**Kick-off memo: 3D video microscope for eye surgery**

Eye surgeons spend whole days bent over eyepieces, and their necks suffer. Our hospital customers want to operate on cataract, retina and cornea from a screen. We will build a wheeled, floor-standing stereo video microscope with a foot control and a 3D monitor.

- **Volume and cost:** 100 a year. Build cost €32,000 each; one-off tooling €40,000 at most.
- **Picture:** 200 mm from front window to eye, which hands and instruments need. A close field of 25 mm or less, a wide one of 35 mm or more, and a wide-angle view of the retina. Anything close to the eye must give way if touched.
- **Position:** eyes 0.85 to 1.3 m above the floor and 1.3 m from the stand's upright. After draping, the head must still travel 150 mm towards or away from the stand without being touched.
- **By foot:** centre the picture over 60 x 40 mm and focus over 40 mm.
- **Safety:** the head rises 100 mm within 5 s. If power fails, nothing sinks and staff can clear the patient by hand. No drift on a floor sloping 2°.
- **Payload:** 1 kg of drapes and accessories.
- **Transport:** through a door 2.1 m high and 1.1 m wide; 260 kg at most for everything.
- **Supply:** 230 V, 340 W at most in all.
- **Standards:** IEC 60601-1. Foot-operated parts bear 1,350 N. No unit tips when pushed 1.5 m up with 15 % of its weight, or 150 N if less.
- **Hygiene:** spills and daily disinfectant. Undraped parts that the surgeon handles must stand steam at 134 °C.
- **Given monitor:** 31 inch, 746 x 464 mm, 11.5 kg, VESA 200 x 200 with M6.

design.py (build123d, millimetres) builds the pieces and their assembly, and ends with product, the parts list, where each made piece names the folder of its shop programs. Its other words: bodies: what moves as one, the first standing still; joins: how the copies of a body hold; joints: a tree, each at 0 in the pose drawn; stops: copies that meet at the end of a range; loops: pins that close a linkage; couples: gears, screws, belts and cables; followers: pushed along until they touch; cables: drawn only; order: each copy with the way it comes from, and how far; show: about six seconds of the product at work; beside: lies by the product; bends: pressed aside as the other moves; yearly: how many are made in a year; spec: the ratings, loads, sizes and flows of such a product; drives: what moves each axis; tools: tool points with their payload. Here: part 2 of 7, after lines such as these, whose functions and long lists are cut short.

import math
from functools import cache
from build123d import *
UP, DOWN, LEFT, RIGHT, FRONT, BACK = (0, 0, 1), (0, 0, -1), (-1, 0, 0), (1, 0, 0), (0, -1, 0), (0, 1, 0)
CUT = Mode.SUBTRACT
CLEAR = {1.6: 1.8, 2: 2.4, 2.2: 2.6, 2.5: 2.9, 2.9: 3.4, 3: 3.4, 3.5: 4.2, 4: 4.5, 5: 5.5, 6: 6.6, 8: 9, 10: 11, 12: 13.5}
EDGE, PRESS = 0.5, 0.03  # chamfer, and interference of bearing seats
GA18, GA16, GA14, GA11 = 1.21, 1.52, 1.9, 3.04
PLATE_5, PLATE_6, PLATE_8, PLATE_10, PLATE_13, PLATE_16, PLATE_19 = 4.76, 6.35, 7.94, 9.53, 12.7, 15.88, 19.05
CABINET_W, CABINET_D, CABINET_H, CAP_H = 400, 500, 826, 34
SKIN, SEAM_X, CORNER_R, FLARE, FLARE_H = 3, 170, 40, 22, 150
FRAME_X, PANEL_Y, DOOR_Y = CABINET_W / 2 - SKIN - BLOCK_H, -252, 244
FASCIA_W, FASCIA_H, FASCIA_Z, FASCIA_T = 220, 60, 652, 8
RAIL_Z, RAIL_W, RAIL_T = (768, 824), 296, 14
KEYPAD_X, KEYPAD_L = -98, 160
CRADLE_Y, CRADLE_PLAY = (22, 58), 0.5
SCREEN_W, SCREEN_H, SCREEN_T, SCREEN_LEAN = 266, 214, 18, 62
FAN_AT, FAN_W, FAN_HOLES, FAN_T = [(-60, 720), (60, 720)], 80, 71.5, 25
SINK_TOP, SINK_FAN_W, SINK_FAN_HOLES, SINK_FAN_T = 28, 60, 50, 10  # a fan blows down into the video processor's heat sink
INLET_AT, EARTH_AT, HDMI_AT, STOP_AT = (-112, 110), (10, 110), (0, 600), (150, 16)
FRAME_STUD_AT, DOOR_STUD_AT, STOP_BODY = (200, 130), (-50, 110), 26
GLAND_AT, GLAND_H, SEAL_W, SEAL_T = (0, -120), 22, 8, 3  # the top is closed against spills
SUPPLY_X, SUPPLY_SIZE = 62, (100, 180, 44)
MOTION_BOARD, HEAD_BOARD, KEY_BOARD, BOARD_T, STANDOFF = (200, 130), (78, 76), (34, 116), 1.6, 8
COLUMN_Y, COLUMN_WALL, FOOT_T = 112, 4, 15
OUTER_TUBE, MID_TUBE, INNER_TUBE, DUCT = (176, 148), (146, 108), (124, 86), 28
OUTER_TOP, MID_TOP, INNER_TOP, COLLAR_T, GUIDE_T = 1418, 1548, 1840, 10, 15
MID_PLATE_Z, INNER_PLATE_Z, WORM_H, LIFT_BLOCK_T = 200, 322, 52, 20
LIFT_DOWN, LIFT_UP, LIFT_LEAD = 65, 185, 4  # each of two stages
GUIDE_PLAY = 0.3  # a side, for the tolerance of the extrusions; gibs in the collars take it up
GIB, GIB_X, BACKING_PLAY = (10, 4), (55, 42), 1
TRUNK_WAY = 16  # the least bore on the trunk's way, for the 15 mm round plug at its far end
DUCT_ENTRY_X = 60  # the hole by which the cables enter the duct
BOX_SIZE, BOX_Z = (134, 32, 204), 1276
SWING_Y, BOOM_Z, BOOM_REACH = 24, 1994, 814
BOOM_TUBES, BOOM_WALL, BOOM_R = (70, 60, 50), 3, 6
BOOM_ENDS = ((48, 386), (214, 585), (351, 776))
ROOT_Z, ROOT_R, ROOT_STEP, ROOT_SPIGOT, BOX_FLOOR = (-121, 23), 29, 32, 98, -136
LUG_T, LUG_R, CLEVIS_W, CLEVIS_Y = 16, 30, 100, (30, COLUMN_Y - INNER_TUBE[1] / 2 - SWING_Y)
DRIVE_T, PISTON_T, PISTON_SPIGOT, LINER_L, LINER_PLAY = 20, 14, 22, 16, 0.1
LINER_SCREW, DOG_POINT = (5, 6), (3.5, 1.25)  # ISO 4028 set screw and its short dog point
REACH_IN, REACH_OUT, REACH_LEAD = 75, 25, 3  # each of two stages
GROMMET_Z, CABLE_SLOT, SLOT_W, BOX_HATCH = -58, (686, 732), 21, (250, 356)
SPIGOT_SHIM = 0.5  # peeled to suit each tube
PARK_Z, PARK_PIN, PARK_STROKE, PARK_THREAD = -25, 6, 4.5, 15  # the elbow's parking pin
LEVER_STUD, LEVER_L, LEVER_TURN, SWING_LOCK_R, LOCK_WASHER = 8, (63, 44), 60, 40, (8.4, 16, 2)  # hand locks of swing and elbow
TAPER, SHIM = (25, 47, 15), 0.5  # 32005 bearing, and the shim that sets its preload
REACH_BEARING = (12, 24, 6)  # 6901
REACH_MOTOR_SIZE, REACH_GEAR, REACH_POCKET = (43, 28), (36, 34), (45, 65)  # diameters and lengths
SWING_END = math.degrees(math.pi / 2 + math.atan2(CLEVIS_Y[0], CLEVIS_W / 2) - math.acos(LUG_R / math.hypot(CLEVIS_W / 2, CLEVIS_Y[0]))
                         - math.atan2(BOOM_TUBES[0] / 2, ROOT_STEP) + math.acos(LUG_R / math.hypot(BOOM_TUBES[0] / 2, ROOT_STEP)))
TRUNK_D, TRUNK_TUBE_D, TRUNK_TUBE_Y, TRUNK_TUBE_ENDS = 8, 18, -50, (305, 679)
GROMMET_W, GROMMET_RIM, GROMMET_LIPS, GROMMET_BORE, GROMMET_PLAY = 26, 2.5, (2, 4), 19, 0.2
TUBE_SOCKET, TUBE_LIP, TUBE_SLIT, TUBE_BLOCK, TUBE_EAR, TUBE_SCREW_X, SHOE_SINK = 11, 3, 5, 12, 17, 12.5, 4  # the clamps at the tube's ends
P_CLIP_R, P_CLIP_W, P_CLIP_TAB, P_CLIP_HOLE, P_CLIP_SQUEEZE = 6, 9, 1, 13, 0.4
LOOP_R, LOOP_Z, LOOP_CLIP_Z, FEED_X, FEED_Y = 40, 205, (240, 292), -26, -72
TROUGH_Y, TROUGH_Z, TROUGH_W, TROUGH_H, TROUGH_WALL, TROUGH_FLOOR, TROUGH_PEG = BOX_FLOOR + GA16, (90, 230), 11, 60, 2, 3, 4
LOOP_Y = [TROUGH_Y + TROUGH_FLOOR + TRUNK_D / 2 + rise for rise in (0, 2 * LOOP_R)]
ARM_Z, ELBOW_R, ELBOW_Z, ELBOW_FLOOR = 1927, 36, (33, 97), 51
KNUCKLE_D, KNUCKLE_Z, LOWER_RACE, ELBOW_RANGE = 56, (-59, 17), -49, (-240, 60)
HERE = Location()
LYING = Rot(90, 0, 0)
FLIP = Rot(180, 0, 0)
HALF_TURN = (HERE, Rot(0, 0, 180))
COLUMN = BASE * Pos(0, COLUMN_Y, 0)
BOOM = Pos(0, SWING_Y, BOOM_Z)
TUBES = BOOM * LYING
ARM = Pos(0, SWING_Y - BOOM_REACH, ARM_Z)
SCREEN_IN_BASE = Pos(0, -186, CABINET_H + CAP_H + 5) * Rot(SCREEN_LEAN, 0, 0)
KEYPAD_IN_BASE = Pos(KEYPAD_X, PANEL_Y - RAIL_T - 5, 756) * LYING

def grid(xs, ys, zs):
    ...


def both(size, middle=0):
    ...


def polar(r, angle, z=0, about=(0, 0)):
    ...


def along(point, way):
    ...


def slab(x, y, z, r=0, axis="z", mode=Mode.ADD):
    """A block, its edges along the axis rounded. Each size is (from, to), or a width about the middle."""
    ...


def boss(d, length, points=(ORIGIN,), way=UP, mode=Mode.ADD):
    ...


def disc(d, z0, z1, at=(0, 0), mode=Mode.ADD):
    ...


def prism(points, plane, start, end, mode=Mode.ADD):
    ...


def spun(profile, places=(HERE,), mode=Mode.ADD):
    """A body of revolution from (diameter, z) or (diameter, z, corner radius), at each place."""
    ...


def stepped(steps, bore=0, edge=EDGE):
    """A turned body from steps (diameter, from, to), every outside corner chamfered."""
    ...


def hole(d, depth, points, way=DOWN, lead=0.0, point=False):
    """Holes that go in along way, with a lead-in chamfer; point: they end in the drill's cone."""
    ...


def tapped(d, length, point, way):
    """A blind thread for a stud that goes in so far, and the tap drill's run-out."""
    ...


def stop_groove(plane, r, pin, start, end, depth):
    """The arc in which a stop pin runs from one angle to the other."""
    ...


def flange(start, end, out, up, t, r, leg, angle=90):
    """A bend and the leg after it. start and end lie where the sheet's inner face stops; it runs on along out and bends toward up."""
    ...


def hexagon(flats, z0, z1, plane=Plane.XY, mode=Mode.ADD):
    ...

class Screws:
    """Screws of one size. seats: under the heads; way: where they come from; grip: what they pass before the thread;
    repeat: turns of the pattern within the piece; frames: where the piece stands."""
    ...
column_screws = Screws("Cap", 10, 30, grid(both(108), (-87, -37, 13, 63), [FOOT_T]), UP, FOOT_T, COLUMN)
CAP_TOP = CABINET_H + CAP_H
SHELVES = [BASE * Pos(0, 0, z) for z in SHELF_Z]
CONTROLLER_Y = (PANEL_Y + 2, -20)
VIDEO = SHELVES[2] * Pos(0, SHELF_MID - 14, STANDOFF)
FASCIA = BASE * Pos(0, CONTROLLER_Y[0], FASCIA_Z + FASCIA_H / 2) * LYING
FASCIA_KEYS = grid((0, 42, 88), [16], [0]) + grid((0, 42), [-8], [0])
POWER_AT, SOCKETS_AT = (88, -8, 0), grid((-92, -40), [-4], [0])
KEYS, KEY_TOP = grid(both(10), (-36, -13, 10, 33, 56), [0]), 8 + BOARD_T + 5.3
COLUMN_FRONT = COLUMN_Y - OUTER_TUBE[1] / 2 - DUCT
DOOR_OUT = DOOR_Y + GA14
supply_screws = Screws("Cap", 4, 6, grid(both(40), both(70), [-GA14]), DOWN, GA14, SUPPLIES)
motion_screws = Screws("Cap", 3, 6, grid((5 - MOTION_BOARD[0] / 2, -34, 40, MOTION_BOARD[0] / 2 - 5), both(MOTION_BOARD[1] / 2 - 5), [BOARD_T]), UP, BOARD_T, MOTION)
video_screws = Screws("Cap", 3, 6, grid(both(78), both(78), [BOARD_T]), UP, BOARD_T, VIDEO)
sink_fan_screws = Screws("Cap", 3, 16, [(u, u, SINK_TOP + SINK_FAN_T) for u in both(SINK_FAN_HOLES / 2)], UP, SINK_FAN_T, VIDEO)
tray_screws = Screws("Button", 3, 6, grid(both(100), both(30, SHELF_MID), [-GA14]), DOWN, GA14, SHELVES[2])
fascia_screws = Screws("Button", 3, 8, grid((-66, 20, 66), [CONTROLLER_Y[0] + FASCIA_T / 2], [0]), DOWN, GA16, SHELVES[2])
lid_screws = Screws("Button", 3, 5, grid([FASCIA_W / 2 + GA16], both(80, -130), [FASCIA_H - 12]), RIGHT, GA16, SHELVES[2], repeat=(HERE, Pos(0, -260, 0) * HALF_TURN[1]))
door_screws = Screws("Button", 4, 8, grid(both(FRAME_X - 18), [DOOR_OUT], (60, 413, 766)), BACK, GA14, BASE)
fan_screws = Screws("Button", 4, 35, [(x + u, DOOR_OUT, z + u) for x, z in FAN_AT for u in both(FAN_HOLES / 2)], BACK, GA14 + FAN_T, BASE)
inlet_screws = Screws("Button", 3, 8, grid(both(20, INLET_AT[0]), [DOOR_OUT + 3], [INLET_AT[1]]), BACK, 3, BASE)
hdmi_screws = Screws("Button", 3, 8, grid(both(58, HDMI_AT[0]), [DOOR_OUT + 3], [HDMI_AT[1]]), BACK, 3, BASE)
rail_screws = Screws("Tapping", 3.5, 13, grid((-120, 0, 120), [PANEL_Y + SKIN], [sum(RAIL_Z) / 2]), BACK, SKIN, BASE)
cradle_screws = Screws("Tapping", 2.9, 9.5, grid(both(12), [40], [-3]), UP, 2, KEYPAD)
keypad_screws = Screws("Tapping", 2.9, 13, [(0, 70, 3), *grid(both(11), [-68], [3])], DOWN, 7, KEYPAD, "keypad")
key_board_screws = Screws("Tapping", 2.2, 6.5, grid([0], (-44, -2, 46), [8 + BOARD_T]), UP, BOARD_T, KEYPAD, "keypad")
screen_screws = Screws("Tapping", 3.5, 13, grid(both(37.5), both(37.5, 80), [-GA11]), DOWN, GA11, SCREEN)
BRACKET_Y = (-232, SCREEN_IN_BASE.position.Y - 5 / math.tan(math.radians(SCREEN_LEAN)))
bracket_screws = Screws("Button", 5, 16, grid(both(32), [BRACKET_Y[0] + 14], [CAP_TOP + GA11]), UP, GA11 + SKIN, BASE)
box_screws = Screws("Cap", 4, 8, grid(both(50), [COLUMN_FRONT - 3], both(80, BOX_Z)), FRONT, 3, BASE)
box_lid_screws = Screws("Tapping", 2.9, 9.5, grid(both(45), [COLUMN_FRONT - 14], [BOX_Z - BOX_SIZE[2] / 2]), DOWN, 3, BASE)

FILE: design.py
def make_column_seal():
    """Stuck under the top cover; its lip lies on the column."""
    back, z = COLUMN_Y + OUTER_TUBE[1] / 2, (CAP_TOP - SKIN - SEAL_T, CAP_TOP - SKIN)
    with BuildPart() as seal:
        for grow, mode in ((SEAL_W, Mode.ADD), (0, CUT)):
            slab(OUTER_TUBE[0] + 2 * grow, (COLUMN_FRONT - grow, back + grow), z, 6 + grow, mode=mode)
    return seal.part


def make_rear_door():
    with BuildPart() as door:
        slab(2 * SEAM_X - 2, (DOOR_Y, DOOR_OUT), (2, CABINET_H - 2), 4, "y")
        with BuildSketch(Plane.XZ.offset(-DOOR_Y)):
            for x, z in FAN_AT:
                for k in range(-3, 4):
                    with Locations((x, z + 9 * k)):
                        SlotOverall(2 * math.sqrt(36**2 - (9 * k) ** 2), 5)
            with Locations((0, 220)):
                with GridLocations(80, 9, 3, 7):
                    SlotOverall(66, 5)
            with Locations(INLET_AT):
                RectangleRounded(29, 49, 1)
            with Locations(HDMI_AT):
                RectangleRounded(101, 21, 1)
        extrude(amount=-GA14, mode=CUT)
        hole(6, GA14, [(x, DOOR_Y, z) for x, z in (EARTH_AT, DOOR_STUD_AT)], BACK)
        door_screws.clear()
        fan_screws.clear()
        inlet_screws.clinch(GA14)
        hdmi_screws.clinch(GA14)
    return door.part


def make_fan(wide, deep, holes, screw):
    hub, blade = 0.4 * wide, 0.3 * wide - 3
    with BuildPart() as fan:
        slab(wide, wide, (0, deep), 5)
        disc(wide - 4, 0, deep, mode=CUT)
        disc(hub, 2, deep)
        slab(wide - 2, 4, (deep - 3, deep))
        slab(4, wide - 2, (deep - 3, deep))
        for k in range(7):
            with Locations(Rot(0, 0, 360 * k / 7) * Pos((hub + blade) / 2 - 1, 0, deep / 2 - 1) * Rot(55, 0, 0)):
                Box(blade, 1.5, deep - 5)
        hole(CLEAR[screw], deep, grid(both(holes / 2), both(holes / 2), [deep]))
    return fan.part


def make_mains_inlet():
    with BuildPart() as inlet:
        slab(50, (0, 3), 56, 4, "y")
        slab(28, (-52, 0), 48, 1.5, "y")
        slab(24, (-14, 3), (-22, -4), 3, "y", CUT)
        slab(20, (3, 6), (8, 20), 1, "y")
        hole(CLEAR[3], 3, grid(both(20), [3], [0]), FRONT)
    return inlet.part


def make_hdmi_panel():
    with BuildPart() as panel:
        slab(128, (0, 3), 28, 3, "y")
        slab(100, (-22, 0), 20, 1.5, "y")
        for x in (-36, -12, 12, 36):
            slab(both(7, x), (-7, 3), 5, mode=CUT)
        hole(CLEAR[3], 3, grid(both(58), [3], [0]), FRONT)
    return panel.part


def make_earth_pin():
    with BuildPart() as pin:
        stepped([(6, -10, 0), (14, 0, 4), (6, 4, 22)])
    return pin.part


def make_stop_button():
    with BuildPart() as button:
        spun([(0, -STOP_BODY), (20, -STOP_BODY), (20, -14), (22, -14), (22, 0), (30, 0), (30, 8), (20, 8), (20, 14), (40, 14), (40, 26, 8), (0, 28)])
    return button.part


def make_supply():
    with BuildPart() as supply:
        slab(*SUPPLY_SIZE[:2], (0, SUPPLY_SIZE[2]), 2)
        slab(80, (SUPPLY_SIZE[1] / 2 - 14, SUPPLY_SIZE[1] / 2), (20, SUPPLY_SIZE[2]), mode=CUT)
        supply_screws.tap(6)
    return supply.part


def make_motion_board():
    with BuildPart() as board:
        slab(*MOTION_BOARD, (0, BOARD_T))
        hole(3.2, BOARD_T, [p.position for p in motion_screws.local])
    return board.part


def make_video_board():
    with BuildPart() as board:
        slab(170, 170, (0, BOARD_T))
        slab(70, 70, (BOARD_T, 8))
        for k in range(-4, 5):
            slab(both(1, 8 * k), 70, (8, SINK_TOP))
        boss(7, SINK_TOP - 8, [(p.position.X, p.position.Y, 8) for p in sink_fan_screws.local])
        sink_fan_screws.tap()
        slab((45, 70), 100, (BOARD_T, 9))
        slab(120, (68, 85), (BOARD_T, 14))
        slab((-10, 60), (-85, -77), (BOARD_T, 10))
        hole(3.2, BOARD_T, [p.position for p in video_screws.local])
    return board.part


def make_controller_tray():
    half, r = FASCIA_W / 2, 2
    bend = GA16 + r
    with BuildPart() as tray:
        slab(2 * (half - bend), (CONTROLLER_Y[0] + 1.2, CONTROLLER_Y[1]), (0, GA16))
        for side, out in ((-1, LEFT), (1, RIGHT)):
            flange((side * (half - bend), CONTROLLER_Y[0] + FASCIA_T + 0.5, GA16), (side * (half - bend), CONTROLLER_Y[1], GA16), out, UP, GA16, r, FASCIA_H - 6)
        with BuildSketch(Plane.YZ):  # vents
            with Locations((VIDEO.position.Y, 22)):
                with GridLocations(12, 0, 12, 1):
                    SlotOverall(24, 5, rotation=90)
        extrude(amount=FASCIA_W, both=True, mode=CUT)
        tray_screws.clinch(GA16)
        video_screws.clinch(GA16, Pos(0, VIDEO.position.Y, GA16))
        lid_screws.clinch(GA16)
        fascia_screws.clear()
    return tray.part


def make_controller_lid():  # a closed roof over the processor
    half, r, top = FASCIA_W / 2, 2, FASCIA_H + GA16
    with BuildPart() as lid:
        span = (CONTROLLER_Y[0] + FASCIA_T + 0.5, CONTROLLER_Y[1])
        slab(2 * (half - r), span, (top, top + GA16))
        for side, out in ((-1, LEFT), (1, RIGHT)):
            flange((side * (half - r), span[0], top), (side * (half - r), span[1], top), out, DOWN, GA16, r, 22)
        lid_screws.clear()
    return lid.part


def make_fascia():
    with BuildPart() as fascia:
        slab(FASCIA_W, FASCIA_H, (-FASCIA_T, 0), 2)
        hole(16, FASCIA_T, [POWER_AT, *SOCKETS_AT])
        hole(8.1, 2, FASCIA_KEYS)
        hole(4, FASCIA_T, FASCIA_KEYS)
        fascia_screws.tap(into=FASCIA.inverse() * SHELVES[2])
    return fascia.part


def make_power_button():
    with BuildPart() as button:
        stepped([(16, -24, 0), (19, 0, 1.5), (13, 1.5, 2.5)], 0, 0.3)
    return button.part


def make_socket():
    with BuildPart() as socket:
        stepped([(16, -18, 0), (19, 0, 2)], 0, 0.3)
        hole(10, 10, [(0, 0, 2)])
        slab(2, (4, 6.5), (-8, 2), mode=CUT)
    return socket.part


def make_plug():
    with BuildPart() as plug:
        stepped([(10, -8, 2), (15, 2, 16)], 0, 0.3)
        slab(1.8, (4, 6.3), (-8, 2))
        boss(10, 16, [(0, 0, 10)], FRONT)
    return plug.part


def make_front_rail():
    with BuildPart() as rail:
        slab(RAIL_W, (PANEL_Y - RAIL_T, PANEL_Y), RAIL_Z, 10, "y")
        fillet(rail.faces().sort_by(Axis.Y)[0].edges(), 7)
        for x in ((-110, -80), (-70, -10), (10, 110)):
            slab(x, (PANEL_Y - 3 if x[0] < -100 else PANEL_Y - RAIL_T + 3, PANEL_Y), (RAIL_Z[0] + 6, RAIL_Z[1] - 6), 3, "y", CUT)
        rail_screws.pilot()
        cradle_screws.pilot(KEYPAD_IN_BASE)
    return rail.part


def keypad_outline(grow=0.0):
    top, neck, foot, end = 28 + grow, 26.5 + grow, 22 + grow, KEYPAD_L / 2 + grow
    return [(-foot, -end, 8 + grow), (foot, -end, 8 + grow), (neck, 20), (top + 1, 60), (top, end, 10 + grow), (-top, end, 10 + grow), (-top - 1, 60), (-neck, 20)]


def make_cradle():
    with BuildPart() as cradle:
        slab(66, CRADLE_Y, (-5, 25), 4, "y")
        prism(keypad_outline(CRADLE_PLAY), Plane.XY, -CRADLE_PLAY, 22 + CRADLE_PLAY, CUT)
        slab(46, (20, 60), (0, 26), mode=CUT)
        cradle_screws.clear(3)
    return cradle.part


def make_keypad_back():
    with BuildPart() as back:
        prism(keypad_outline(), Plane.XY, 0, 10)
        chamfer(back.faces().sort_by(Axis.Z)[0].edges(), 1.5)
        prism(keypad_outline(-2.2), Plane.XY, 2, 10, CUT)
        slab(40, (CRADLE_Y[1], CRADLE_Y[1] + 3), (-4, 0), 1.4)  # the ledge by which it hangs in the cradle
        boss(10, 8, [p.position - Vector(0, 0, 1) for p in keypad_screws.local])
        boss(6, 6, [(p.position.X, p.position.Y, 2) for p in key_board_screws.local])
        keypad_screws.clear(3)
        key_board_screws.pilot()
        hole(6, 4, [(0, -KEYPAD_L / 2, 6)], BACK)
    return back.part


def make_keypad_front():
    with BuildPart() as front:
        prism(keypad_outline(), Plane.XY, 10, 22)
        chamfer(front.faces().sort_by(Axis.Z)[-1].edges(), 2)
        prism(keypad_outline(-2.2), Plane.XY, 10, 19, CUT)
        boss(7, 9, [(p.position.X, p.position.Y, 10) for p in keypad_screws.local])
        keypad_screws.pilot()
        for x, y, _ in KEYS:
            slab(both(7.3, x), both(6.3, y), (19, 22), 3, mode=CUT)
    return front.part


def make_key_mat():
    with BuildPart() as mat:
        slab(38, (-45, 65), (17.5, 19), 3)
        for x, y, _ in KEYS:
            slab(both(7, x), both(6, y), (19, 23), 2.8)
        boss(4, 17.5 - KEY_TOP, [(x, y, KEY_TOP) for x, y, _ in KEYS])
        for x in both(KEY_BOARD[0] / 2 - 0.8):
            slab(both(0.7, x), (-45, 61), (8 + BOARD_T, 17.5))
    return mat.part


def make_key_board():
    with BuildPart() as board:
        slab(KEY_BOARD[0], both(KEY_BOARD[1] / 2, 4), (0, BOARD_T))
        hole(2.4, BOARD_T, [(p.position.X, p.position.Y, BOARD_T) for p in key_board_screws.local])
    return board.part


def make_screen_shell():
    with BuildPart() as shell:
        slab(SCREEN_W, (0, SCREEN_H), (0, SCREEN_T), 12)
        fillet(shell.faces().sort_by(Axis.Z)[0].edges(), 6)
        slab(SCREEN_W - 16, (8, SCREEN_H - 8), (2.5, SCREEN_T), 7, mode=CUT)
        slab(SCREEN_W - 4, (2, SCREEN_H - 2), (SCREEN_T - 2, SCREEN_T), 10, mode=CUT)
        boss(9, 12, [p.position + Vector(0, 0, GA11) for p in screen_screws.local])
        screen_screws.pilot()
        hole(12, 3, [(0, 140, 0)], UP)
    return shell.part


def make_touchscreen():
    with BuildPart() as screen:
        slab(SCREEN_W - 4.6, (2.3, SCREEN_H - 2.3), (SCREEN_T - 2, SCREEN_T + 1.5), 9.7)
        slab(236, both(88, SCREEN_H / 2), (SCREEN_T - 5.5, SCREEN_T - 2))
        slab(211, both(79, SCREEN_H / 2), (SCREEN_T + 1.2, SCREEN_T + 1.5), mode=CUT)
    return screen.part


def make_screen_bracket():
    r, top = 4, CAP_TOP + GA11
    start = BRACKET_Y[1] + GA11 / math.tan(math.radians(SCREEN_LEAN)) - r * math.tan(math.radians(SCREEN_LEAN / 2))
    with BuildPart() as bracket:
        prism([(-50, BRACKET_Y[0], 6), (50, BRACKET_Y[0], 6), (50, start), (-50, start)], Plane.XY, CAP_TOP, top)
        flange((-50, start, top), (50, start, top), BACK, UP, GA11, r, 128, SCREEN_LEAN)
        bracket_screws.clear()
        screen_screws.clear(into=SCREEN_IN_BASE)
    return bracket.part


def make_box_back():
    wide, _, high = BOX_SIZE
    with BuildPart() as back:
        slab(wide - 7, (COLUMN_FRONT - 3, COLUMN_FRONT), both(high / 2 - 3.5, BOX_Z), 7, "y")
        for p in box_lid_screws.local:
            slab(both(5, p.position.X), (COLUMN_FRONT - 19, COLUMN_FRONT - 3), (p.position.Z + 3, p.position.Z + 13))
        box_screws.clear()
        box_lid_screws.pilot()
        hole(10, 3, [(30, COLUMN_FRONT, BOX_Z - 50)], FRONT)
    return back.part


def make_box_cover():
    wide, deep, high = BOX_SIZE
    face = COLUMN_FRONT - deep
    with BuildPart() as cover:
        slab(wide, (face, COLUMN_FRONT), both(high / 2, BOX_Z), 10, "y")
        fillet(cover.faces().sort_by(Axis.Y)[0].edges(), 6)
        slab(wide - 6, (face + 3, COLUMN_FRONT), both(high / 2 - 3, BOX_Z), 7, "y", CUT)
        hole(13, 1.2, grid([-46], (face,), (BOX_Z - 64, BOX_Z - 32)), BACK)
        slab(both(2.5, 54), (face, face + 1.2), both(12, BOX_Z - 60), 2, "y", CUT)
        box_lid_screws.clear()
    return cover.part


def make_receiver():
    with BuildPart() as module:
        slab(60, (-12, 0), 90, 3, "y")
    return module.part


# Column


def corners(size, inset, z):
    return grid(both(size[0] / 2 - inset), both(size[1] / 2 - inset), [z])


MID_FOOT, INNER_FOOT = MID_PLATE_Z + PLATE_10 + GUIDE_T, INNER_PLATE_Z + PLATE_10 + GUIDE_T
BLOCK_TOP = FOOT_T + WORM_H + LIFT_BLOCK_T
NUT_TOP, LIFT_HOLES = MID_PLATE_Z + 45, 36
LIFT_SENSOR_AT, LIFT_SENSOR_L, LIFT_LEAD_AT = (-52, 0), 60, (-15, 60)
LIFT_SENSOR_Z = MID_PLATE_Z - LIFT_DOWN - 1.5 - LIFT_SENSOR_L
BOOM_IN_COLUMN = COLUMN.inverse() * BOOM
CLEVIS_Z = (ROOT_Z[0] - 1 - LUG_T, ROOT_Z[1] + 1 + LUG_T)

foot_screws = Screws("Sunk", 6, 30, corners(OUTER_TUBE, 6, 0), DOWN, FOOT_T, COLUMN)
worm_screws = Screws("Cap", 6, 80, grid(both(25), both(25), [BLOCK_TOP - 2]), UP, BLOCK_TOP - 2 - FOOT_T, COLUMN)
outer_collar_screws = Screws("Cap", 5, 16, corners(OUTER_TUBE, 6, OUTER_TOP + 4.5), UP, 4.5, COLUMN)
mid_collar_screws = Screws("Cap", 5, 16, corners(MID_TUBE, 6, MID_TOP + 4.5), UP, 4.5, COLUMN, "column middle")
column_cap_screws = Screws("Sunk", 4, 16, corners(INNER_TUBE, 7, INNER_TOP + 8), UP, 8, COLUMN, "column top")
mid_plate_screws = Screws("Cap", 6, 40, corners(MID_TUBE, 6, MID_PLATE_Z), DOWN, PLATE_10 + GUIDE_T, COLUMN, "column middle")
inner_plate_screws = Screws("Cap", 6, 40, corners(INNER_TUBE, 7, INNER_PLATE_Z), DOWN, PLATE_10 + GUIDE_T, COLUMN, "column top")
lift_nut_screws = Screws("Cap", 6, 20, grid([0], both(LIFT_HOLES), [MID_PLATE_Z]), DOWN, PLATE_10, COLUMN, "column middle")
sleeve_nut_screws = Screws("Cap", 6, 20, grid(both(LIFT_HOLES), [0], [INNER_PLATE_Z - 12]), DOWN, 12, COLUMN, "column top")
BACKING_HALF = INNER_TUBE[0] / 2 - COLUMN_WALL - BACKING_PLAY
head_plate_screws = Screws("Cap", 5, 8, grid([BACKING_HALF], [0], both(68, 1722)), RIGHT, 0, COLUMN, "column top", HALF_TURN)  # their heads are pegs in the tube's wall
GIB_SEATS = [grid(both(x), [size[1] / 2], [top - GUIDE_T / 2]) for x, size, top in zip(GIB_X, (MID_TUBE, INNER_TUBE), (OUTER_TOP, MID_TOP))]
gib_screws = [Screws("Set", 8, length, [(x, y + GIB[1] + length, z) for x, y, z in seats], BACK, 0, COLUMN, body)  # set without play, with thread locker
              for seats, length, body in zip(GIB_SEATS, (16, 8), ("frame", "column middle"))]
clevis_screws = Screws("Sunk", 8, 30, grid(both(24), [CLEVIS_Y[0]], (-104, -49, 6)), FRONT, CLEVIS_Y[1] - CLEVIS_Y[0] + COLUMN_WALL, BOOM, "column top")


def chamber(size, z, play=0.0, r=20, mode=CUT):
    """The room inside a column tube, less the play of what slides in it."""
    slab(size[0] - 2 * (COLUMN_WALL + play), size[1] - 2 * (COLUMN_WALL + play), z, r - play, mode=mode)


def make_column_foot():
    with BuildPart() as foot:
        slab(250, (-104, 76), (0, FOOT_T), 12)
        column_screws.clear()
        foot_screws.clear()
        worm_screws.tap(FOOT_T)
    return foot.part


def make_outer_tube():
    front = COLUMN_FRONT - COLUMN_Y
    with BuildPart() as tube:
        slab(OUTER_TUBE[0], (front, OUTER_TUBE[1] / 2), (FOOT_T, OUTER_TOP), 6)
        chamber(OUTER_TUBE, (FOOT_T, OUTER_TOP))
        slab(OUTER_TUBE[0] - 2 * COLUMN_WALL, (front + COLUMN_WALL, front + DUCT), (FOOT_T, OUTER_TOP), 4, mode=CUT)  # cable duct
        foot_screws.tap()
        outer_collar_screws.tap()
        gib_screws[0].tap(2 * COLUMN_WALL)
        box_screws.tap(COLUMN_WALL, Pos(0, -COLUMN_Y, 0))
        hole(10, COLUMN_WALL, [(30, front, BOX_Z - 50)], BACK)
        hole(24, COLUMN_WALL, [(DUCT_ENTRY_X, front, 560)], BACK)
        hole(16, COLUMN_WALL, [(OUTER_TUBE[0] / 2, *LIFT_LEAD_AT)], LEFT)
    return tube.part


def make_middle_tube():
    with BuildPart() as tube:
        slab(*MID_TUBE, (MID_FOOT, MID_TOP), 6)
        chamber(MID_TUBE, (MID_FOOT, MID_TOP))
        mid_plate_screws.tap()
        mid_collar_screws.tap()
        gib_screws[1].tap(2 * COLUMN_WALL)
    return tube.part


def make_inner_tube():
    with BuildPart() as tube:
        slab(*INNER_TUBE, (INNER_FOOT, INNER_TOP), 10)
        chamber(INNER_TUBE, (INNER_FOOT, INNER_TOP), r=22)
        inner_plate_screws.tap()
        column_cap_screws.tap()
        spun([(0, 0), (9, 0), (9, 8), (0, 8)], head_plate_screws.local, CUT)
        clevis_screws.clear(into=BOOM_IN_COLUMN)
    return tube.part


def collar_bore(size, top, r, gibs):
    """The tube runs on the collar's front land; two gibs behind it, wide apart, keep it there and stop it twisting."""
    front = -size[1] / 2 - 0.03
    slab(size[0] + 2 * GUIDE_PLAY, (front, front + size[1] + 2 * GUIDE_PLAY), (top - GUIDE_T, top + COLLAR_T), r, mode=CUT)
    hole(GIB[0] + 0.1, 20, gibs, BACK)


def make_gib():
    with BuildPart() as gib:
        stepped([(GIB[0], 0, GIB[1])])
    return gib.part


def make_outer_collar():
    with BuildPart() as collar:
        slab(OUTER_TUBE[0], (COLUMN_FRONT - COLUMN_Y, OUTER_TUBE[1] / 2), (OUTER_TOP, OUTER_TOP + COLLAR_T), 6)
        chamber(OUTER_TUBE, (OUTER_TOP - GUIDE_T, OUTER_TOP), GUIDE_PLAY, mode=Mode.ADD)
        collar_bore(MID_TUBE, OUTER_TOP, 6, GIB_SEATS[0])
        hole(TRUNK_WAY + 4, COLLAR_T, [(0, SWING_Y - COLUMN_Y + 2, OUTER_TOP + COLLAR_T)])
        outer_collar_screws.clear(6)
    return collar.part


def make_middle_collar():
    with BuildPart() as collar:
        slab(*MID_TUBE, (MID_TOP, MID_TOP + COLLAR_T), 6)
        chamber(MID_TUBE, (MID_TOP - GUIDE_T, MID_TOP), GUIDE_PLAY, mode=Mode.ADD)
        collar_bore(INNER_TUBE, MID_TOP, 10, GIB_SEATS[1])
        mid_collar_screws.clear(6)
    return collar.part


def make_column_cap():
    with BuildPart() as cap:
        slab(*INNER_TUBE, (INNER_TOP, INNER_TOP + 8), 10)
        column_cap_screws.clear()
    return cap.part


def make_middle_plate():
    with BuildPart() as plate:
        slab(MID_TUBE[0] + 10, MID_TUBE[1] + 10, (MID_PLATE_Z, MID_PLATE_Z + PLATE_10), 11)
        disc(36.5, MID_PLATE_Z, MID_FOOT, mode=CUT)
        mid_plate_screws.clear()
        lift_nut_screws.clear()
    return plate.part


def make_inner_plate():
    with BuildPart() as plate:
        slab(INNER_TUBE[0] + 4, INNER_TUBE[1] + 4, (INNER_PLATE_Z, INNER_PLATE_Z + PLATE_10), 12)
        disc(46.5, INNER_PLATE_Z, INNER_FOOT, mode=CUT)
        inner_plate_screws.clear()
        sleeve_nut_screws.tap(PLATE_10)
    return plate.part


def make_middle_guide():
    with BuildPart() as guide:
        chamber(OUTER_TUBE, (MID_FOOT - GUIDE_T, MID_FOOT), GUIDE_PLAY, mode=Mode.ADD)
        chamber(MID_TUBE, (MID_FOOT - GUIDE_T, MID_FOOT), r=22)
        mid_plate_screws.clear()
    return guide.part


def make_inner_guide():
    with BuildPart() as guide:
        chamber(MID_TUBE, (INNER_FOOT - GUIDE_T, INNER_FOOT), GUIDE_PLAY, mode=Mode.ADD)
        chamber(INNER_TUBE, (INNER_FOOT - GUIDE_T, INNER_FOOT), r=24)
        inner_plate_screws.clear()
    return guide.part


def make_head_plate():  # backs the inner tube behind the clevis
    half, front, r = BACKING_HALF, COLUMN_WALL - INNER_TUBE[1] / 2, 17.5
    z = (1636, 1824)
    with BuildPart() as plate:
        slab(2 * (half - r - PLATE_5), (front, front + PLATE_5), z)
        for side, out in ((-1, LEFT), (1, RIGHT)):
            x = side * (half - r - PLATE_5)
            flange((x, front + PLATE_5, z[0]), (x, front + PLATE_5, z[1]), out, BACK, PLATE_5, r, 32)
        head_plate_screws.tap(PLATE_5)
        clevis_screws.clinch(PLATE_5, BOOM_IN_COLUMN)
    return plate.part


def make_lift_block():
    with BuildPart() as block:
        slab((LIFT_SENSOR_AT[0] - 12, 34), 68, (BLOCK_TOP - LIFT_BLOCK_T, BLOCK_TOP), 8)
        hole(40 - PRESS, 12, [(0, 0, BLOCK_TOP)], lead=EDGE)
        hole(34, LIFT_BLOCK_T, [(0, 0, BLOCK_TOP)])
        hole(8, LIFT_BLOCK_T, [(*LIFT_SENSOR_AT, BLOCK_TOP)])
        worm_screws.clear(2)
    return block.part


def make_worm_gearmotor():
    with BuildPart() as motor:
        slab(66, 66, (FOOT_T, FOOT_T + WORM_H), 6)
        boss(40, 16, [(30, 24, FOOT_T + 26)], RIGHT)
        boss(48, 42, [(38, 24, FOOT_T + 26)], RIGHT)
        disc(24.2, FOOT_T + 6, FOOT_T + WORM_H - 6, mode=CUT)
        disc(20.2, FOOT_T + 6, FOOT_T + WORM_H, mode=CUT)
        worm_screws.clear()
    return motor.part


def d_shaft(d, z0, z1, mode=Mode.ADD):
    """A shaft, or its bore, with a flat."""
    with BuildSketch(Plane.XY.offset(z0)) as section:
        Circle(d / 2)
        with Locations((0, 0.9 * d)):
            Rectangle(d, d, mode=CUT)
    extrude(section.sketch, z1 - z0, dir=UP, mode=mode)


def make_worm_hub():
    with BuildPart() as hub:
        stepped([(24, FOOT_T + 6.1, FOOT_T + WORM_H - 6.1), (20, FOOT_T + WORM_H - 6.1, FOOT_T + WORM_H - 1)], 0, 0)
        d_shaft(12.04, FOOT_T + 10, FOOT_T + WORM_H, CUT)
    return hub.part


def make_lift_screw():
    low, high = MID_PLATE_Z - 5 - LIFT_DOWN, MID_PLATE_Z + 30 + LIFT_UP
    with BuildPart() as screw:
        stepped([(17, BLOCK_TOP - 14, BLOCK_TOP), (24, BLOCK_TOP, low), (20, low, high), (24, high, high + 10)], 0, 0)
        d_shaft(12, FOOT_T + 14, BLOCK_TOP - 14)
    return screw.part


def make_lift_nut():
    face = MID_PLATE_Z + PLATE_10
    with BuildPart() as nut:
        stepped([(36, MID_PLATE_Z - 5, face), (48, face, NUT_TOP)], 20.1, 0)
        slab(48, 92, (face, face + 12), 20)
        spun([(0, MID_PLATE_Z - 5), (20.1, MID_PLATE_Z - 5), (20.1, MID_PLATE_Z + 30), (40.2, MID_PLATE_Z + 30), (40.2, MID_PLATE_Z + 38.2),
              (32.1, MID_PLATE_Z + 38.2), (32.1, NUT_TOP), (0, NUT_TOP)], mode=CUT)
        lift_nut_screws.tap(12)
    return nut.part


def make_lift_sleeve():
    high = INNER_PLATE_Z + 28 + LIFT_UP
    with BuildPart() as sleeve:
        stepped([(40, MID_PLATE_Z + 30.1, MID_PLATE_Z + 38.1), (32, MID_PLATE_Z + 38.1, high), (38, high, high + 10)], 24.1, 0)
    return sleeve.part


def make_lift_sleeve_nut():
    with BuildPart() as nut:
        slab(92, 48, (NUT_TOP + LIFT_DOWN, INNER_PLATE_Z), 20)
        disc(46, INNER_PLATE_Z, INNER_PLATE_Z + 28)
        disc(32.1, NUT_TOP, INNER_PLATE_Z + 28, mode=CUT)
        sleeve_nut_screws.clear()
    return nut.part


# Boom. The tubes and what is in them lie along z.

STUBS = [BOOM * Pos(0, 0, CLEVIS_Z[1]), BOOM * Pos(0, 0, CLEVIS_Z[0]) * FLIP]
SWING_BEARINGS = [BOOM * Pos(0, 0, ROOT_Z[1]), BOOM * Pos(0, 0, ROOT_Z[0]) * FLIP]
ELBOW_BEARINGS = [ARM * Pos(0, 0, KNUCKLE_Z[1]), ARM * Pos(0, 0, LOWER_RACE) * FLIP]
DRIVE_END = ROOT_SPIGOT + DRIVE_T
PISTONS = [ends[0] - PISTON_T for ends in BOOM_ENDS[1:]]
REACH_NUT = BOOM_ENDS[1][0] + PISTON_SPIGOT

REACH_HOLES, REACH_SENSOR_AT, REACH_SEAT, REACH_SENSOR_L = 18, (25, 0), DRIVE_END - REACH_BEARING[2], 27
REACH_SENSOR_Z = PISTONS[0] - REACH_IN - 1 - REACH_SENSOR_L
DRAG_PAD_L, DRAG_SPRING_L, DRAG_PLUG, DRAG_PLUG_L, DRAG_BORE = 3.5, 4.95, 16, 6, 14.5  # each pad drags with 7.5 N m
DRAG_SPRING_Z, LOCK_PLUG_L, LOCK_PLUG_FLATS = DRAG_PAD_L + GA16, 10, (13, 4)
DRAG_PLUG_Z = DRAG_SPRING_Z + DRAG_SPRING_L
DRAGS = [Plane(Vector(way) * TAPER[0] / 2 + Vector(0, 0, z), UP, way).location for way, z in ((RIGHT, ROOT_Z[1] - 27), (RIGHT, ROOT_Z[0] + 27), (BACK, -9))]
PARK_UNDER = CLEVIS_Z[0] - PLATE_5
PARKING_PIN = ARM * along((0, KNUCKLE_D / 2, PARK_Z), BACK)
LOCK_WASHERS = [BOOM * Pos(0, -SWING_LOCK_R, z) for z in (CLEVIS_Z[0], PARK_UNDER - LOCK_WASHER[2])]
SWING_STUD, ELBOW_STUD, ELBOW_DOG, LEVER_OUT = 25, 25, 6, (13.5 * 360, 7.5 * 360)  # LEVER_TURN frees a lock, LEVER_OUT takes its lever off
SWING_LEVER = LOCK_WASHERS[1] * Rot(0, 0, -LEVER_TURN) * FLIP
ELBOW_LEVER = ARM * DRAGS[2] * Pos(0, 0, DRAG_SPRING_Z + ELBOW_STUD) * Rot(0, 0, 90)
ARM_IN_TUBES = TUBES.inverse() * ARM
ELBOW_BACK = BOOM_REACH - BOOM_ENDS[2][1]
SHOE_Z = (TRUNK_TUBE_ENDS[0] - TUBE_LIP, TRUNK_TUBE_ENDS[0] + TUBE_SOCKET)
BRACKET_Z = (TRUNK_TUBE_ENDS[1] - TUBE_SOCKET, TRUNK_TUBE_ENDS[1] + TUBE_LIP)
LOOP_CLIPS = [Pos(0, y, z) * turn for y, z, turn in zip(LOOP_Y, LOOP_CLIP_Z, (HERE, FLIP))]
TROUGH_PEGS = grid([P_CLIP_HOLE], [TROUGH_Y], both(35, sum(TROUGH_Z) / 2))

stub_screws = Screws("Sunk", 4, 12, [polar(20, a, 5) for a in (90, 210, 330)], UP, 5, STUBS, "column top")
reach_motor_screws = Screws("Cap", 3, 25, [polar(15.5, a, DRIVE_END + GA14) for a in (45, 135, 225, 315)], UP, DRIVE_T + GA14, TUBES, "boom")
drive_screws = Screws("Cap", 4, 25, grid(both(24), both(24), [DRIVE_END - 4]), UP, DRIVE_T - 4, TUBES, "boom")
boom_screws = Screws("Button", 6, 12, grid(both(19), [BOOM_TUBES[0] / 2], [80]), BACK, BOOM_WALL, TUBES, "boom", HALF_TURN)
park_screws = Screws("Cap", 5, 16, grid(both(38), [sum(CLEVIS_Y) / 2], [PARK_UNDER]), DOWN, PLATE_5, BOOM, "column top")
piston_screws = [Screws("Sunk", 3, 10, grid([BOOM_TUBES[k] / 2], both(15), [BOOM_ENDS[k][0] + 12]), RIGHT, BOOM_WALL + 0.05, TUBES, body, HALF_TURN) for k, body in ((1, "boom middle"), (2, "boom end"))]
LINER_SCREW_PROUD = LINER_SCREW[1] - DOG_POINT[1] - BOOM_WALL - LINER_PLAY / 2  # run in with thread locker until the shoulder just touches the liner
liner_screws = [Screws("Dog", *LINER_SCREW, grid(both(12), [BOOM_TUBES[k] / 2 + LINER_SCREW_PROUD], [BOOM_ENDS[k][1] - 8]), BACK, LINER_SCREW_PROUD, TUBES, body, HALF_TURN)
                for k, body in ((0, "boom"), (1, "boom middle"))]
reach_nut_screws = Screws("Cap", 3, 25, grid([0], both(REACH_HOLES), [REACH_NUT - 20]), DOWN, 20, TUBES, "boom middle")
reach_sleeve_screws = Screws("Cap", 3, 14, grid(both(REACH_HOLES), [0], [PISTONS[1] - 6]), DOWN, 6, TUBES, "boom end")
elbow_block_screws = Screws("Button", 5, 12, grid(both(15), [BOOM_TUBES[2] / 2], [BOOM_ENDS[2][1] - 20]), BACK, BOOM_WALL, TUBES, "boom end", HALF_TURN)
cable_box_screws = Screws("Button", 4, 10, grid(both(20), [BOX_FLOOR], [BOOM_ENDS[0][0] + 10]), FRONT, GA16, TUBES, "boom")
box_hanger_screws = Screws("Button", 3, 5, grid(both(23.5), [-BOOM_TUBES[0] / 2 - GA16], [340]), FRONT, GA16, TUBES, "boom")
target_screw = Screws("Sunk", 4, 10, [(*REACH_SENSOR_AT, PISTONS[0])], DOWN, 2.5, TUBES, "boom middle")  # steel for the limit switch to see
jam_screw = Screws("Set", 3, 8, [polar(15.5, 45, -8)], DOWN, 0, ARM * Pos(0, 0, LOWER_RACE), "boom end")
elbow_shaft_screws = Screws("Cap", 4, 16, [polar(19.5, a, ELBOW_FLOOR + 6) for a in (45, 135, 225, 315)], UP, 6, ARM, "boom end")
elbow_cap_screws = Screws("Sunk", 3, 10, grid(both(30), [0], [ELBOW_Z[1] + 4]), UP, 4, ARM, "boom end")
tube_bracket_screws = Screws("Cap", 3, 40, grid(both(TUBE_SCREW_X), [TRUNK_TUBE_Y - TUBE_BLOCK], [sum(BRACKET_Z) / 2]), FRONT, TUBE_BLOCK - TRUNK_TUBE_Y - BOOM_TUBES[2] / 2, TUBES, "boom end")
tube_shoe_screw = Screws("Cap", 3, 16, [(-TUBE_SCREW_X, TRUNK_TUBE_Y + TUBE_BLOCK - SHOE_SINK, sum(SHOE_Z) / 2)], BACK, TUBE_BLOCK - SHOE_SINK + TUBE_SLIT / 2, TUBES, "boom end")
trough_screws = Screws("Tapping", 3.5, 9.5, grid([P_CLIP_HOLE], [BOX_FLOOR], both(55, sum(TROUGH_Z) / 2)), FRONT, GA16, TUBES, "boom")
trough_clip_screw = Screws("Tapping", 3.5, 9.5, [(P_CLIP_HOLE, P_CLIP_R, 0)], BACK, P_CLIP_TAB, TUBES, "boom", LOOP_CLIPS[:1])
shoe_clip_screw = Screws("Button", 4, 8, [(P_CLIP_HOLE, P_CLIP_R, 0)], BACK, P_CLIP_TAB, TUBES, "boom end", LOOP_CLIPS[1:])


def make_clevis():
    with BuildPart() as clevis:
        slab(CLEVIS_W, CLEVIS_Y, CLEVIS_Z)
        reach = math.hypot(CLEVIS_W / 2, CLEVIS_Y[0])
        touch = math.degrees(math.atan2(CLEVIS_Y[0], CLEVIS_W / 2) - math.acos(LUG_R / reach))
        for z in (CLEVIS_Z[0], CLEVIS_Z[1] - LUG_T):
            with BuildSketch(Plane.XY.offset(z)):
                with BuildLine():
                    Polyline(polar(LUG_R, touch), (CLEVIS_W / 2, CLEVIS_Y[0]), (-CLEVIS_W / 2, CLEVIS_Y[0]), polar(LUG_R, 180 - touch))
                    ThreePointArc(polar(LUG_R, touch), (0, -LUG_R), polar(LUG_R, 180 - touch))
                make_face()
            extrude(amount=LUG_T, dir=UP)
        for at in STUBS:
            inside = BOOM.inverse() * at
            hole(30, LUG_T, [inside.position], -Plane(inside).z_dir, EDGE)
            stub_screws.tap(LUG_T, inside)
        clevis_screws.clear()
        park_screws.tap()
    return clevis.part


def make_parking_plate():
    """The swing lock's quadrant: its lever clamps this plate to the boom's root, anywhere along the slot."""
    rim, half, back = SWING_LOCK_R + 10, 46, CLEVIS_Y[1] - 1
    with BuildPart() as plate:
        slab(2 * half, (0, back), (PARK_UNDER, CLEVIS_Z[0]), 5)
        disc(2 * rim, PARK_UNDER, CLEVIS_Z[0])
        split(bisect_by=Plane.XZ.offset(-back))
        hole(53, PLATE_5, [(0, 0, CLEVIS_Z[0])])
        stop_groove(Plane((0, 0, CLEVIS_Z[0]), FRONT, UP), SWING_LOCK_R, LEVER_STUD, *both(SWING_END + 3), PLATE_5)
        park_screws.clear()
    return plate.part


def make_clamp_lever(length, stud, dog=0):
    """Drawn tight. The stud points down, with or without a dog point."""
    with BuildPart() as lever:
        point = [(6, -stud, dog - stud)] if dog else []
        stepped([*point, (LEVER_STUD, dog - stud, 0), (13.5, 0, 7), (17.5, 7, 18)], 0, 0.4)
        prism([(0, 8), (length, 8 + length / 4.5, 2), (length, 14 + length / 4.5, 2), (0, 17)], Plane.XZ, -4.5, 4.5)
    return lever.part


def make_parking_plunger():
    with BuildPart() as body:
        disc(10, -PARK_THREAD, 0)
        hexagon(13, 0, 5)
        disc(PARK_PIN + 0.05, -PARK_THREAD, 5, mode=CUT)
        disc(7.6, -5 - PARK_STROKE, -3, mode=CUT)
    return body.part


def make_parking_pin():
    """Drawn out, in its rest position."""
    knob = 5 + PARK_STROKE + 0.2
    with BuildPart() as pin:
        stepped([(PARK_PIN, -PARK_THREAD - 0.2, -5), (7.5, -5, -3), (PARK_PIN, -3, knob), (12, knob, knob + 4), (16, knob + 4, knob + 8)], 0, 0.3)
    return pin.part


def make_swing_stub():
    with BuildPart() as stub:
        stepped([(TAPER[0] - 0.01, -LUG_T - 37, SHIM - LUG_T - 1), (29.97, SHIM - LUG_T - 1, 0), (52, 0, 5)], TRUNK_WAY)
        stub_screws.clear()
    return stub.part


def make_taper_cone():
    with BuildPart() as cone:
        spun([(TAPER[0], 0), (36, 0), (41.5, -2), (37.5, -TAPER[2] + 0.5), (TAPER[0], -TAPER[2] + 0.5)])
    return cone.part


def make_taper_cup():
    with BuildPart() as cup:
        spun([(TAPER[1], -3.5), (41.1, -3.5), (37.4, -TAPER[2]), (TAPER[1], -TAPER[2])])
    return cup.part


def drag_bore(at):
    """The way of a drag pad and its springs, and the thread behind them."""
    spun([(0, -5), (DRAG_BORE, -5), (DRAG_BORE, DRAG_SPRING_Z), (DRAG_PLUG, DRAG_SPRING_Z), (DRAG_PLUG, 24), (0, 24)], [at], CUT)


def make_drag_pad():  # hollowed to the shaft
    with BuildPart() as pad:
        disc(DRAG_BORE - 0.2, -3, DRAG_PAD_L)
        hole(TAPER[0], 2 * DRAG_BORE, [(-DRAG_BORE, 0, -TAPER[0] / 2)], RIGHT)
    return pad.part


def make_thrust_disc():  # the pad's backing: it spreads the force of springs and lock
    with BuildPart() as backing:
        disc(DRAG_BORE - 0.3, 0, GA16)
    return backing.part


def make_lock_plug():
    """Sets the elbow's drag. The lock lever runs through it and the springs, and presses the pad home."""
    flats, high = LOCK_PLUG_FLATS
    with BuildPart() as plug:
        stepped([(DRAG_PLUG, 0, LOCK_PLUG_L)], LEVER_STUD)
        for y in ((-DRAG_PLUG, -flats / 2), (flats / 2, DRAG_PLUG)):
            slab(DRAG_PLUG, y, (LOCK_PLUG_L - high, LOCK_PLUG_L), mode=CUT)
    return plug.part


def make_drag_plug():
    with BuildPart() as plug:
        stepped([(DRAG_PLUG, 0, DRAG_PLUG_L)], 0, 0.8)
        hexagon(8, DRAG_PLUG_L - 4, DRAG_PLUG_L, mode=CUT)
    return plug.part


def spigot(k, y, middle=0):
    """A spigot in a boom tube: the tube rests on its top, and a shim fills the gap below."""
    half = BOOM_TUBES[k] / 2 - BOOM_WALL
    slab(2 * half - SPIGOT_SHIM, y, (middle - half + SPIGOT_SHIM, middle + half), 4, "y")


def make_spigot_shim(k, screws):
    half, z = BOOM_TUBES[k] / 2 - BOOM_WALL, screws.local[0].position.Z
    with BuildPart() as shim:
        slab(2 * half - 6.5, (-half, SPIGOT_SHIM - half), (z - 19, z + 11))
        hole(CLEAR[screws.d], 2 * BOOM_WALL, [p.position for p in screws.local[2:]], BACK)
    return shim.part


def make_boom_root():
    half, face = BOOM_TUBES[0] / 2, -BOOM_ENDS[0][0]
    with BuildPart() as root:
        with BuildSketch(Plane.XY.offset(ROOT_Z[0])):
            with BuildLine():
                Polyline(polar(ROOT_R, 10), (half, -ROOT_STEP), (-half, -ROOT_STEP), polar(ROOT_R, 170))
                ThreePointArc(polar(ROOT_R, 10), (0, ROOT_R), polar(ROOT_R, 170))
            make_face()
        extrude(amount=ROOT_Z[1] - ROOT_Z[0], dir=UP)
        slab(2 * half, (face, -ROOT_STEP), (BOX_FLOOR, half), 4, "y")
        spigot(0, (-ROOT_SPIGOT, face))
        slab(2 * half - 2 * GA16 - 0.4, (face - 20, face), (BOX_FLOOR + GA16, -half - 15), 4, "y")
        for z, way in zip(ROOT_Z, (UP, DOWN)):
            hole(TAPER[1] - PRESS, TAPER[2], [(0, 0, z)], way, EDGE)
            hole(41, TAPER[2] + 2, [(0, 0, z)], way)
        hole(26, ROOT_Z[1] - ROOT_Z[0], [(0, 0, ROOT_Z[1])])
        hole(*REACH_POCKET, [(0, -ROOT_SPIGOT, 0)], BACK, EDGE)  # for the gearmotor
        hole(24, 20 - face, [(0, face - 20, FEED_Y)], BACK)
        hole(10, 24, [(0, -40, half)])  # for the 9 mm plug of the extension lead
        tapped(LEVER_STUD, SWING_STUD - PLATE_5 - 2 * LOCK_WASHER[2], (0, -SWING_LOCK_R, BOX_FLOOR), UP)
        hole(8, 52, [(REACH_SENSOR_AT[0], -ROOT_SPIGOT, 0)], BACK)
        drag_bore(DRAGS[0])
        drag_bore(DRAGS[1])
        for screws in (drive_screws, boom_screws, cable_box_screws):
            screws.tap(into=LYING)
    return root.part


def boom_tube(k):
    size = BOOM_TUBES[k]
    slab(size, size, BOOM_ENDS[k], BOOM_R)
    slab(size - 2 * BOOM_WALL, size - 2 * BOOM_WALL, BOOM_ENDS[k], BOOM_R - BOOM_WALL, mode=CUT)


def make_boom_tube():
    with BuildPart() as tube:
        boom_tube(0)
        boom_screws.clear()
        liner_screws[0].tap(BOOM_WALL)
        box_hanger_screws.tap(BOOM_WALL)
    return tube.part


def make_boom_middle_tube():
    with BuildPart() as tube:
        boom_tube(1)
        piston_screws[0].clear()
        liner_screws[1].tap(BOOM_WALL)
    return tube.part


def make_boom_end_tube():
    with BuildPart() as tube:
        boom_tube(2)
        piston_screws[1].clear()
        elbow_block_screws.clear()
        tube_bracket_screws.tap(BOOM_WALL)
        slab(SLOT_W, (-BOOM_TUBES[2] / 2, -10), CABLE_SLOT, SLOT_W / 2 - 0.1, "y", CUT)  # cable slot
    return tube.part


def make_slot_grommet():
    out = -BOOM_TUBES[2] / 2
    lips = ((2, (out - 1.5, out), Mode.ADD), (0, (out, out + BOOM_WALL), Mode.ADD), (0.8, (out + BOOM_WALL, out + BOOM_WALL + 1.5), Mode.ADD), (-2, (out - 2, out + 6), CUT))
    with BuildPart() as grommet:
        for grow, y, mode in lips:
            slab(SLOT_W + 2 * grow, y, (CABLE_SLOT[0] - grow, CABLE_SLOT[1] + grow), SLOT_W / 2 - 0.1 + grow, "y", mode)
    return grommet.part


def liner(k):
    """Liners and pistons are finished to the measured tubes of each batch."""
    outer, end = BOOM_TUBES[k], BOOM_ENDS[k][1]
    with BuildPart() as bush:
        slab(outer, outer, (end, end + 4), BOOM_R)
        slab(outer - 2 * BOOM_WALL - LINER_PLAY, outer - 2 * BOOM_WALL - LINER_PLAY, (end - LINER_L, end), 3.5)
        slab(BOOM_TUBES[k + 1] + 0.2, BOOM_TUBES[k + 1] + 0.2, (end - LINER_L, end + 4), BOOM_R, mode=CUT)
        hole(DOG_POINT[0] + LINER_PLAY, outer, [p.position for p in liner_screws[k].local[:2]], FRONT)
    return bush.part


def make_large_liner():
    return liner(0)


def make_small_liner():
    return liner(1)


def piston(k):
    start, fit = BOOM_ENDS[k][0], 2 * BOOM_WALL
    slab(BOOM_TUBES[k - 1] - fit - 0.2, BOOM_TUBES[k - 1] - fit - 0.2, (start - PISTON_T, start), BOOM_R)
    slab(BOOM_TUBES[k] - fit - 0.1, BOOM_TUBES[k] - fit - 0.1, (start, start + PISTON_SPIGOT), 3.5)
    piston_screws[k - 1].tap()


def make_large_piston():
    with BuildPart() as plug:
        piston(1)
        hole(20.2, PISTON_T + PISTON_SPIGOT, [(0, 0, REACH_NUT)], lead=EDGE)
        reach_nut_screws.clear(20)
        target_screw.clear()
        target_screw.tap()
    return plug.part


def make_small_piston():
    with BuildPart() as plug:
        piston(2)
        hole(28.2, PISTON_T + PISTON_SPIGOT, [(0, 0, PISTONS[1])], UP, EDGE)
        reach_sleeve_screws.tap()
    return plug.part


def make_drive_plate():
    side = BOOM_TUBES[0] - 2 * BOOM_WALL - 0.4
    with BuildPart() as plate:
        slab(side, side, (ROOT_SPIGOT, DRIVE_END), 4)
        hole(*REACH_BEARING[1:], [(0, 0, DRIVE_END)], lead=0.3)
        hole(21, DRIVE_T, [(0, 0, DRIVE_END)])
        hole(22.1, 3, [(0, 0, ROOT_SPIGOT)], UP, 0.3)
        hole(5, DRIVE_T, [(*REACH_SENSOR_AT, DRIVE_END)])
        reach_motor_screws.clear()
        drive_screws.clear(4)
    return plate.part


def make_bearing_cover():
    with BuildPart() as cover:
        disc(40, DRIVE_END, DRIVE_END + GA14)
        hole(21, GA14, [(0, 0, DRIVE_END)], UP)
        reach_motor_screws.clear()
    return cover.part


def make_reach_motor():
    with BuildPart() as motor:
        gear = ROOT_SPIGOT - REACH_GEAR[1]
        stepped([(REACH_MOTOR_SIZE[0], gear - REACH_MOTOR_SIZE[1], gear), (REACH_GEAR[0], gear, ROOT_SPIGOT), (22, ROOT_SPIGOT, ROOT_SPIGOT + 2)])
        hole(6.05, 10, [(0, 0, ROOT_SPIGOT + 2)])
        reach_motor_screws.tap(5)
    return motor.part


def make_reach_motor_shaft():
    with BuildPart() as shaft:
        disc(6, ROOT_SPIGOT - 8, ROOT_SPIGOT + 16)
        slab(6, (2.4, 4), (ROOT_SPIGOT + 4, ROOT_SPIGOT + 16), mode=CUT)
    return shaft.part


def make_reach_screw():
    low, high = PISTONS[0] - 3 - REACH_IN, REACH_NUT + 8 + REACH_OUT
    with BuildPart() as screw:
        stepped([(12, ROOT_SPIGOT + 5, REACH_SEAT - 1.25), (9, REACH_SEAT - 1.25, REACH_SEAT - 0.05), (12, REACH_SEAT - 0.05, DRIVE_END), (14.5, DRIVE_END, low),
                 (12, low, high), (15, high, high + 6)], 0, 0)
        d_shaft(6.04, ROOT_SPIGOT + 5, ROOT_SPIGOT + 17, CUT)
    return screw.part


def make_reach_nut():
    with BuildPart() as nut:
        stepped([(20, PISTONS[0] - 3, REACH_NUT), (28, REACH_NUT, REACH_NUT + 20)], 0, 0)
        slab(26, 46, (REACH_NUT, REACH_NUT + 6), 10)
        spun([(0, PISTONS[0] - 3), (12.1, PISTONS[0] - 3), (12.1, REACH_NUT + 8), (24.2, REACH_NUT + 8), (24.2, REACH_NUT + 14.2),
              (20.1, REACH_NUT + 14.2), (20.1, REACH_NUT + 20), (0, REACH_NUT + 20)], mode=CUT)
        reach_nut_screws.tap(6)
    return nut.part


def make_reach_sleeve():
    high = PISTONS[1] + 30 + REACH_OUT
    with BuildPart() as sleeve:
        stepped([(24, REACH_NUT + 8.1, REACH_NUT + 14.1), (20, REACH_NUT + 14.1, high), (23, high, high + 6)], 15.1, 0)
    return sleeve.part


def make_reach_sleeve_nut():
    with BuildPart() as nut:
        slab(45, 28, (REACH_NUT + 20 + REACH_IN, PISTONS[1]), 10)
        disc(28, PISTONS[1], PISTONS[1] + 30)
        disc(20.1, REACH_NUT, PISTONS[1] + 30, mode=CUT)
        reach_sleeve_screws.clear()
    return nut.part


def grommet_notch(grow, z, mode=Mode.ADD):
    """The outline of the notch in the cable box's end wall: round below, and open toward the boom tube."""
    half, top = GROMMET_W / 2 + grow, -BOOM_TUBES[0] / 2 - 0.3
    prism([(-half, top), (-half, GROMMET_Z - half, half - 1), (half, GROMMET_Z - half, half - 1), (half, top)], Plane.XY, *z, mode)
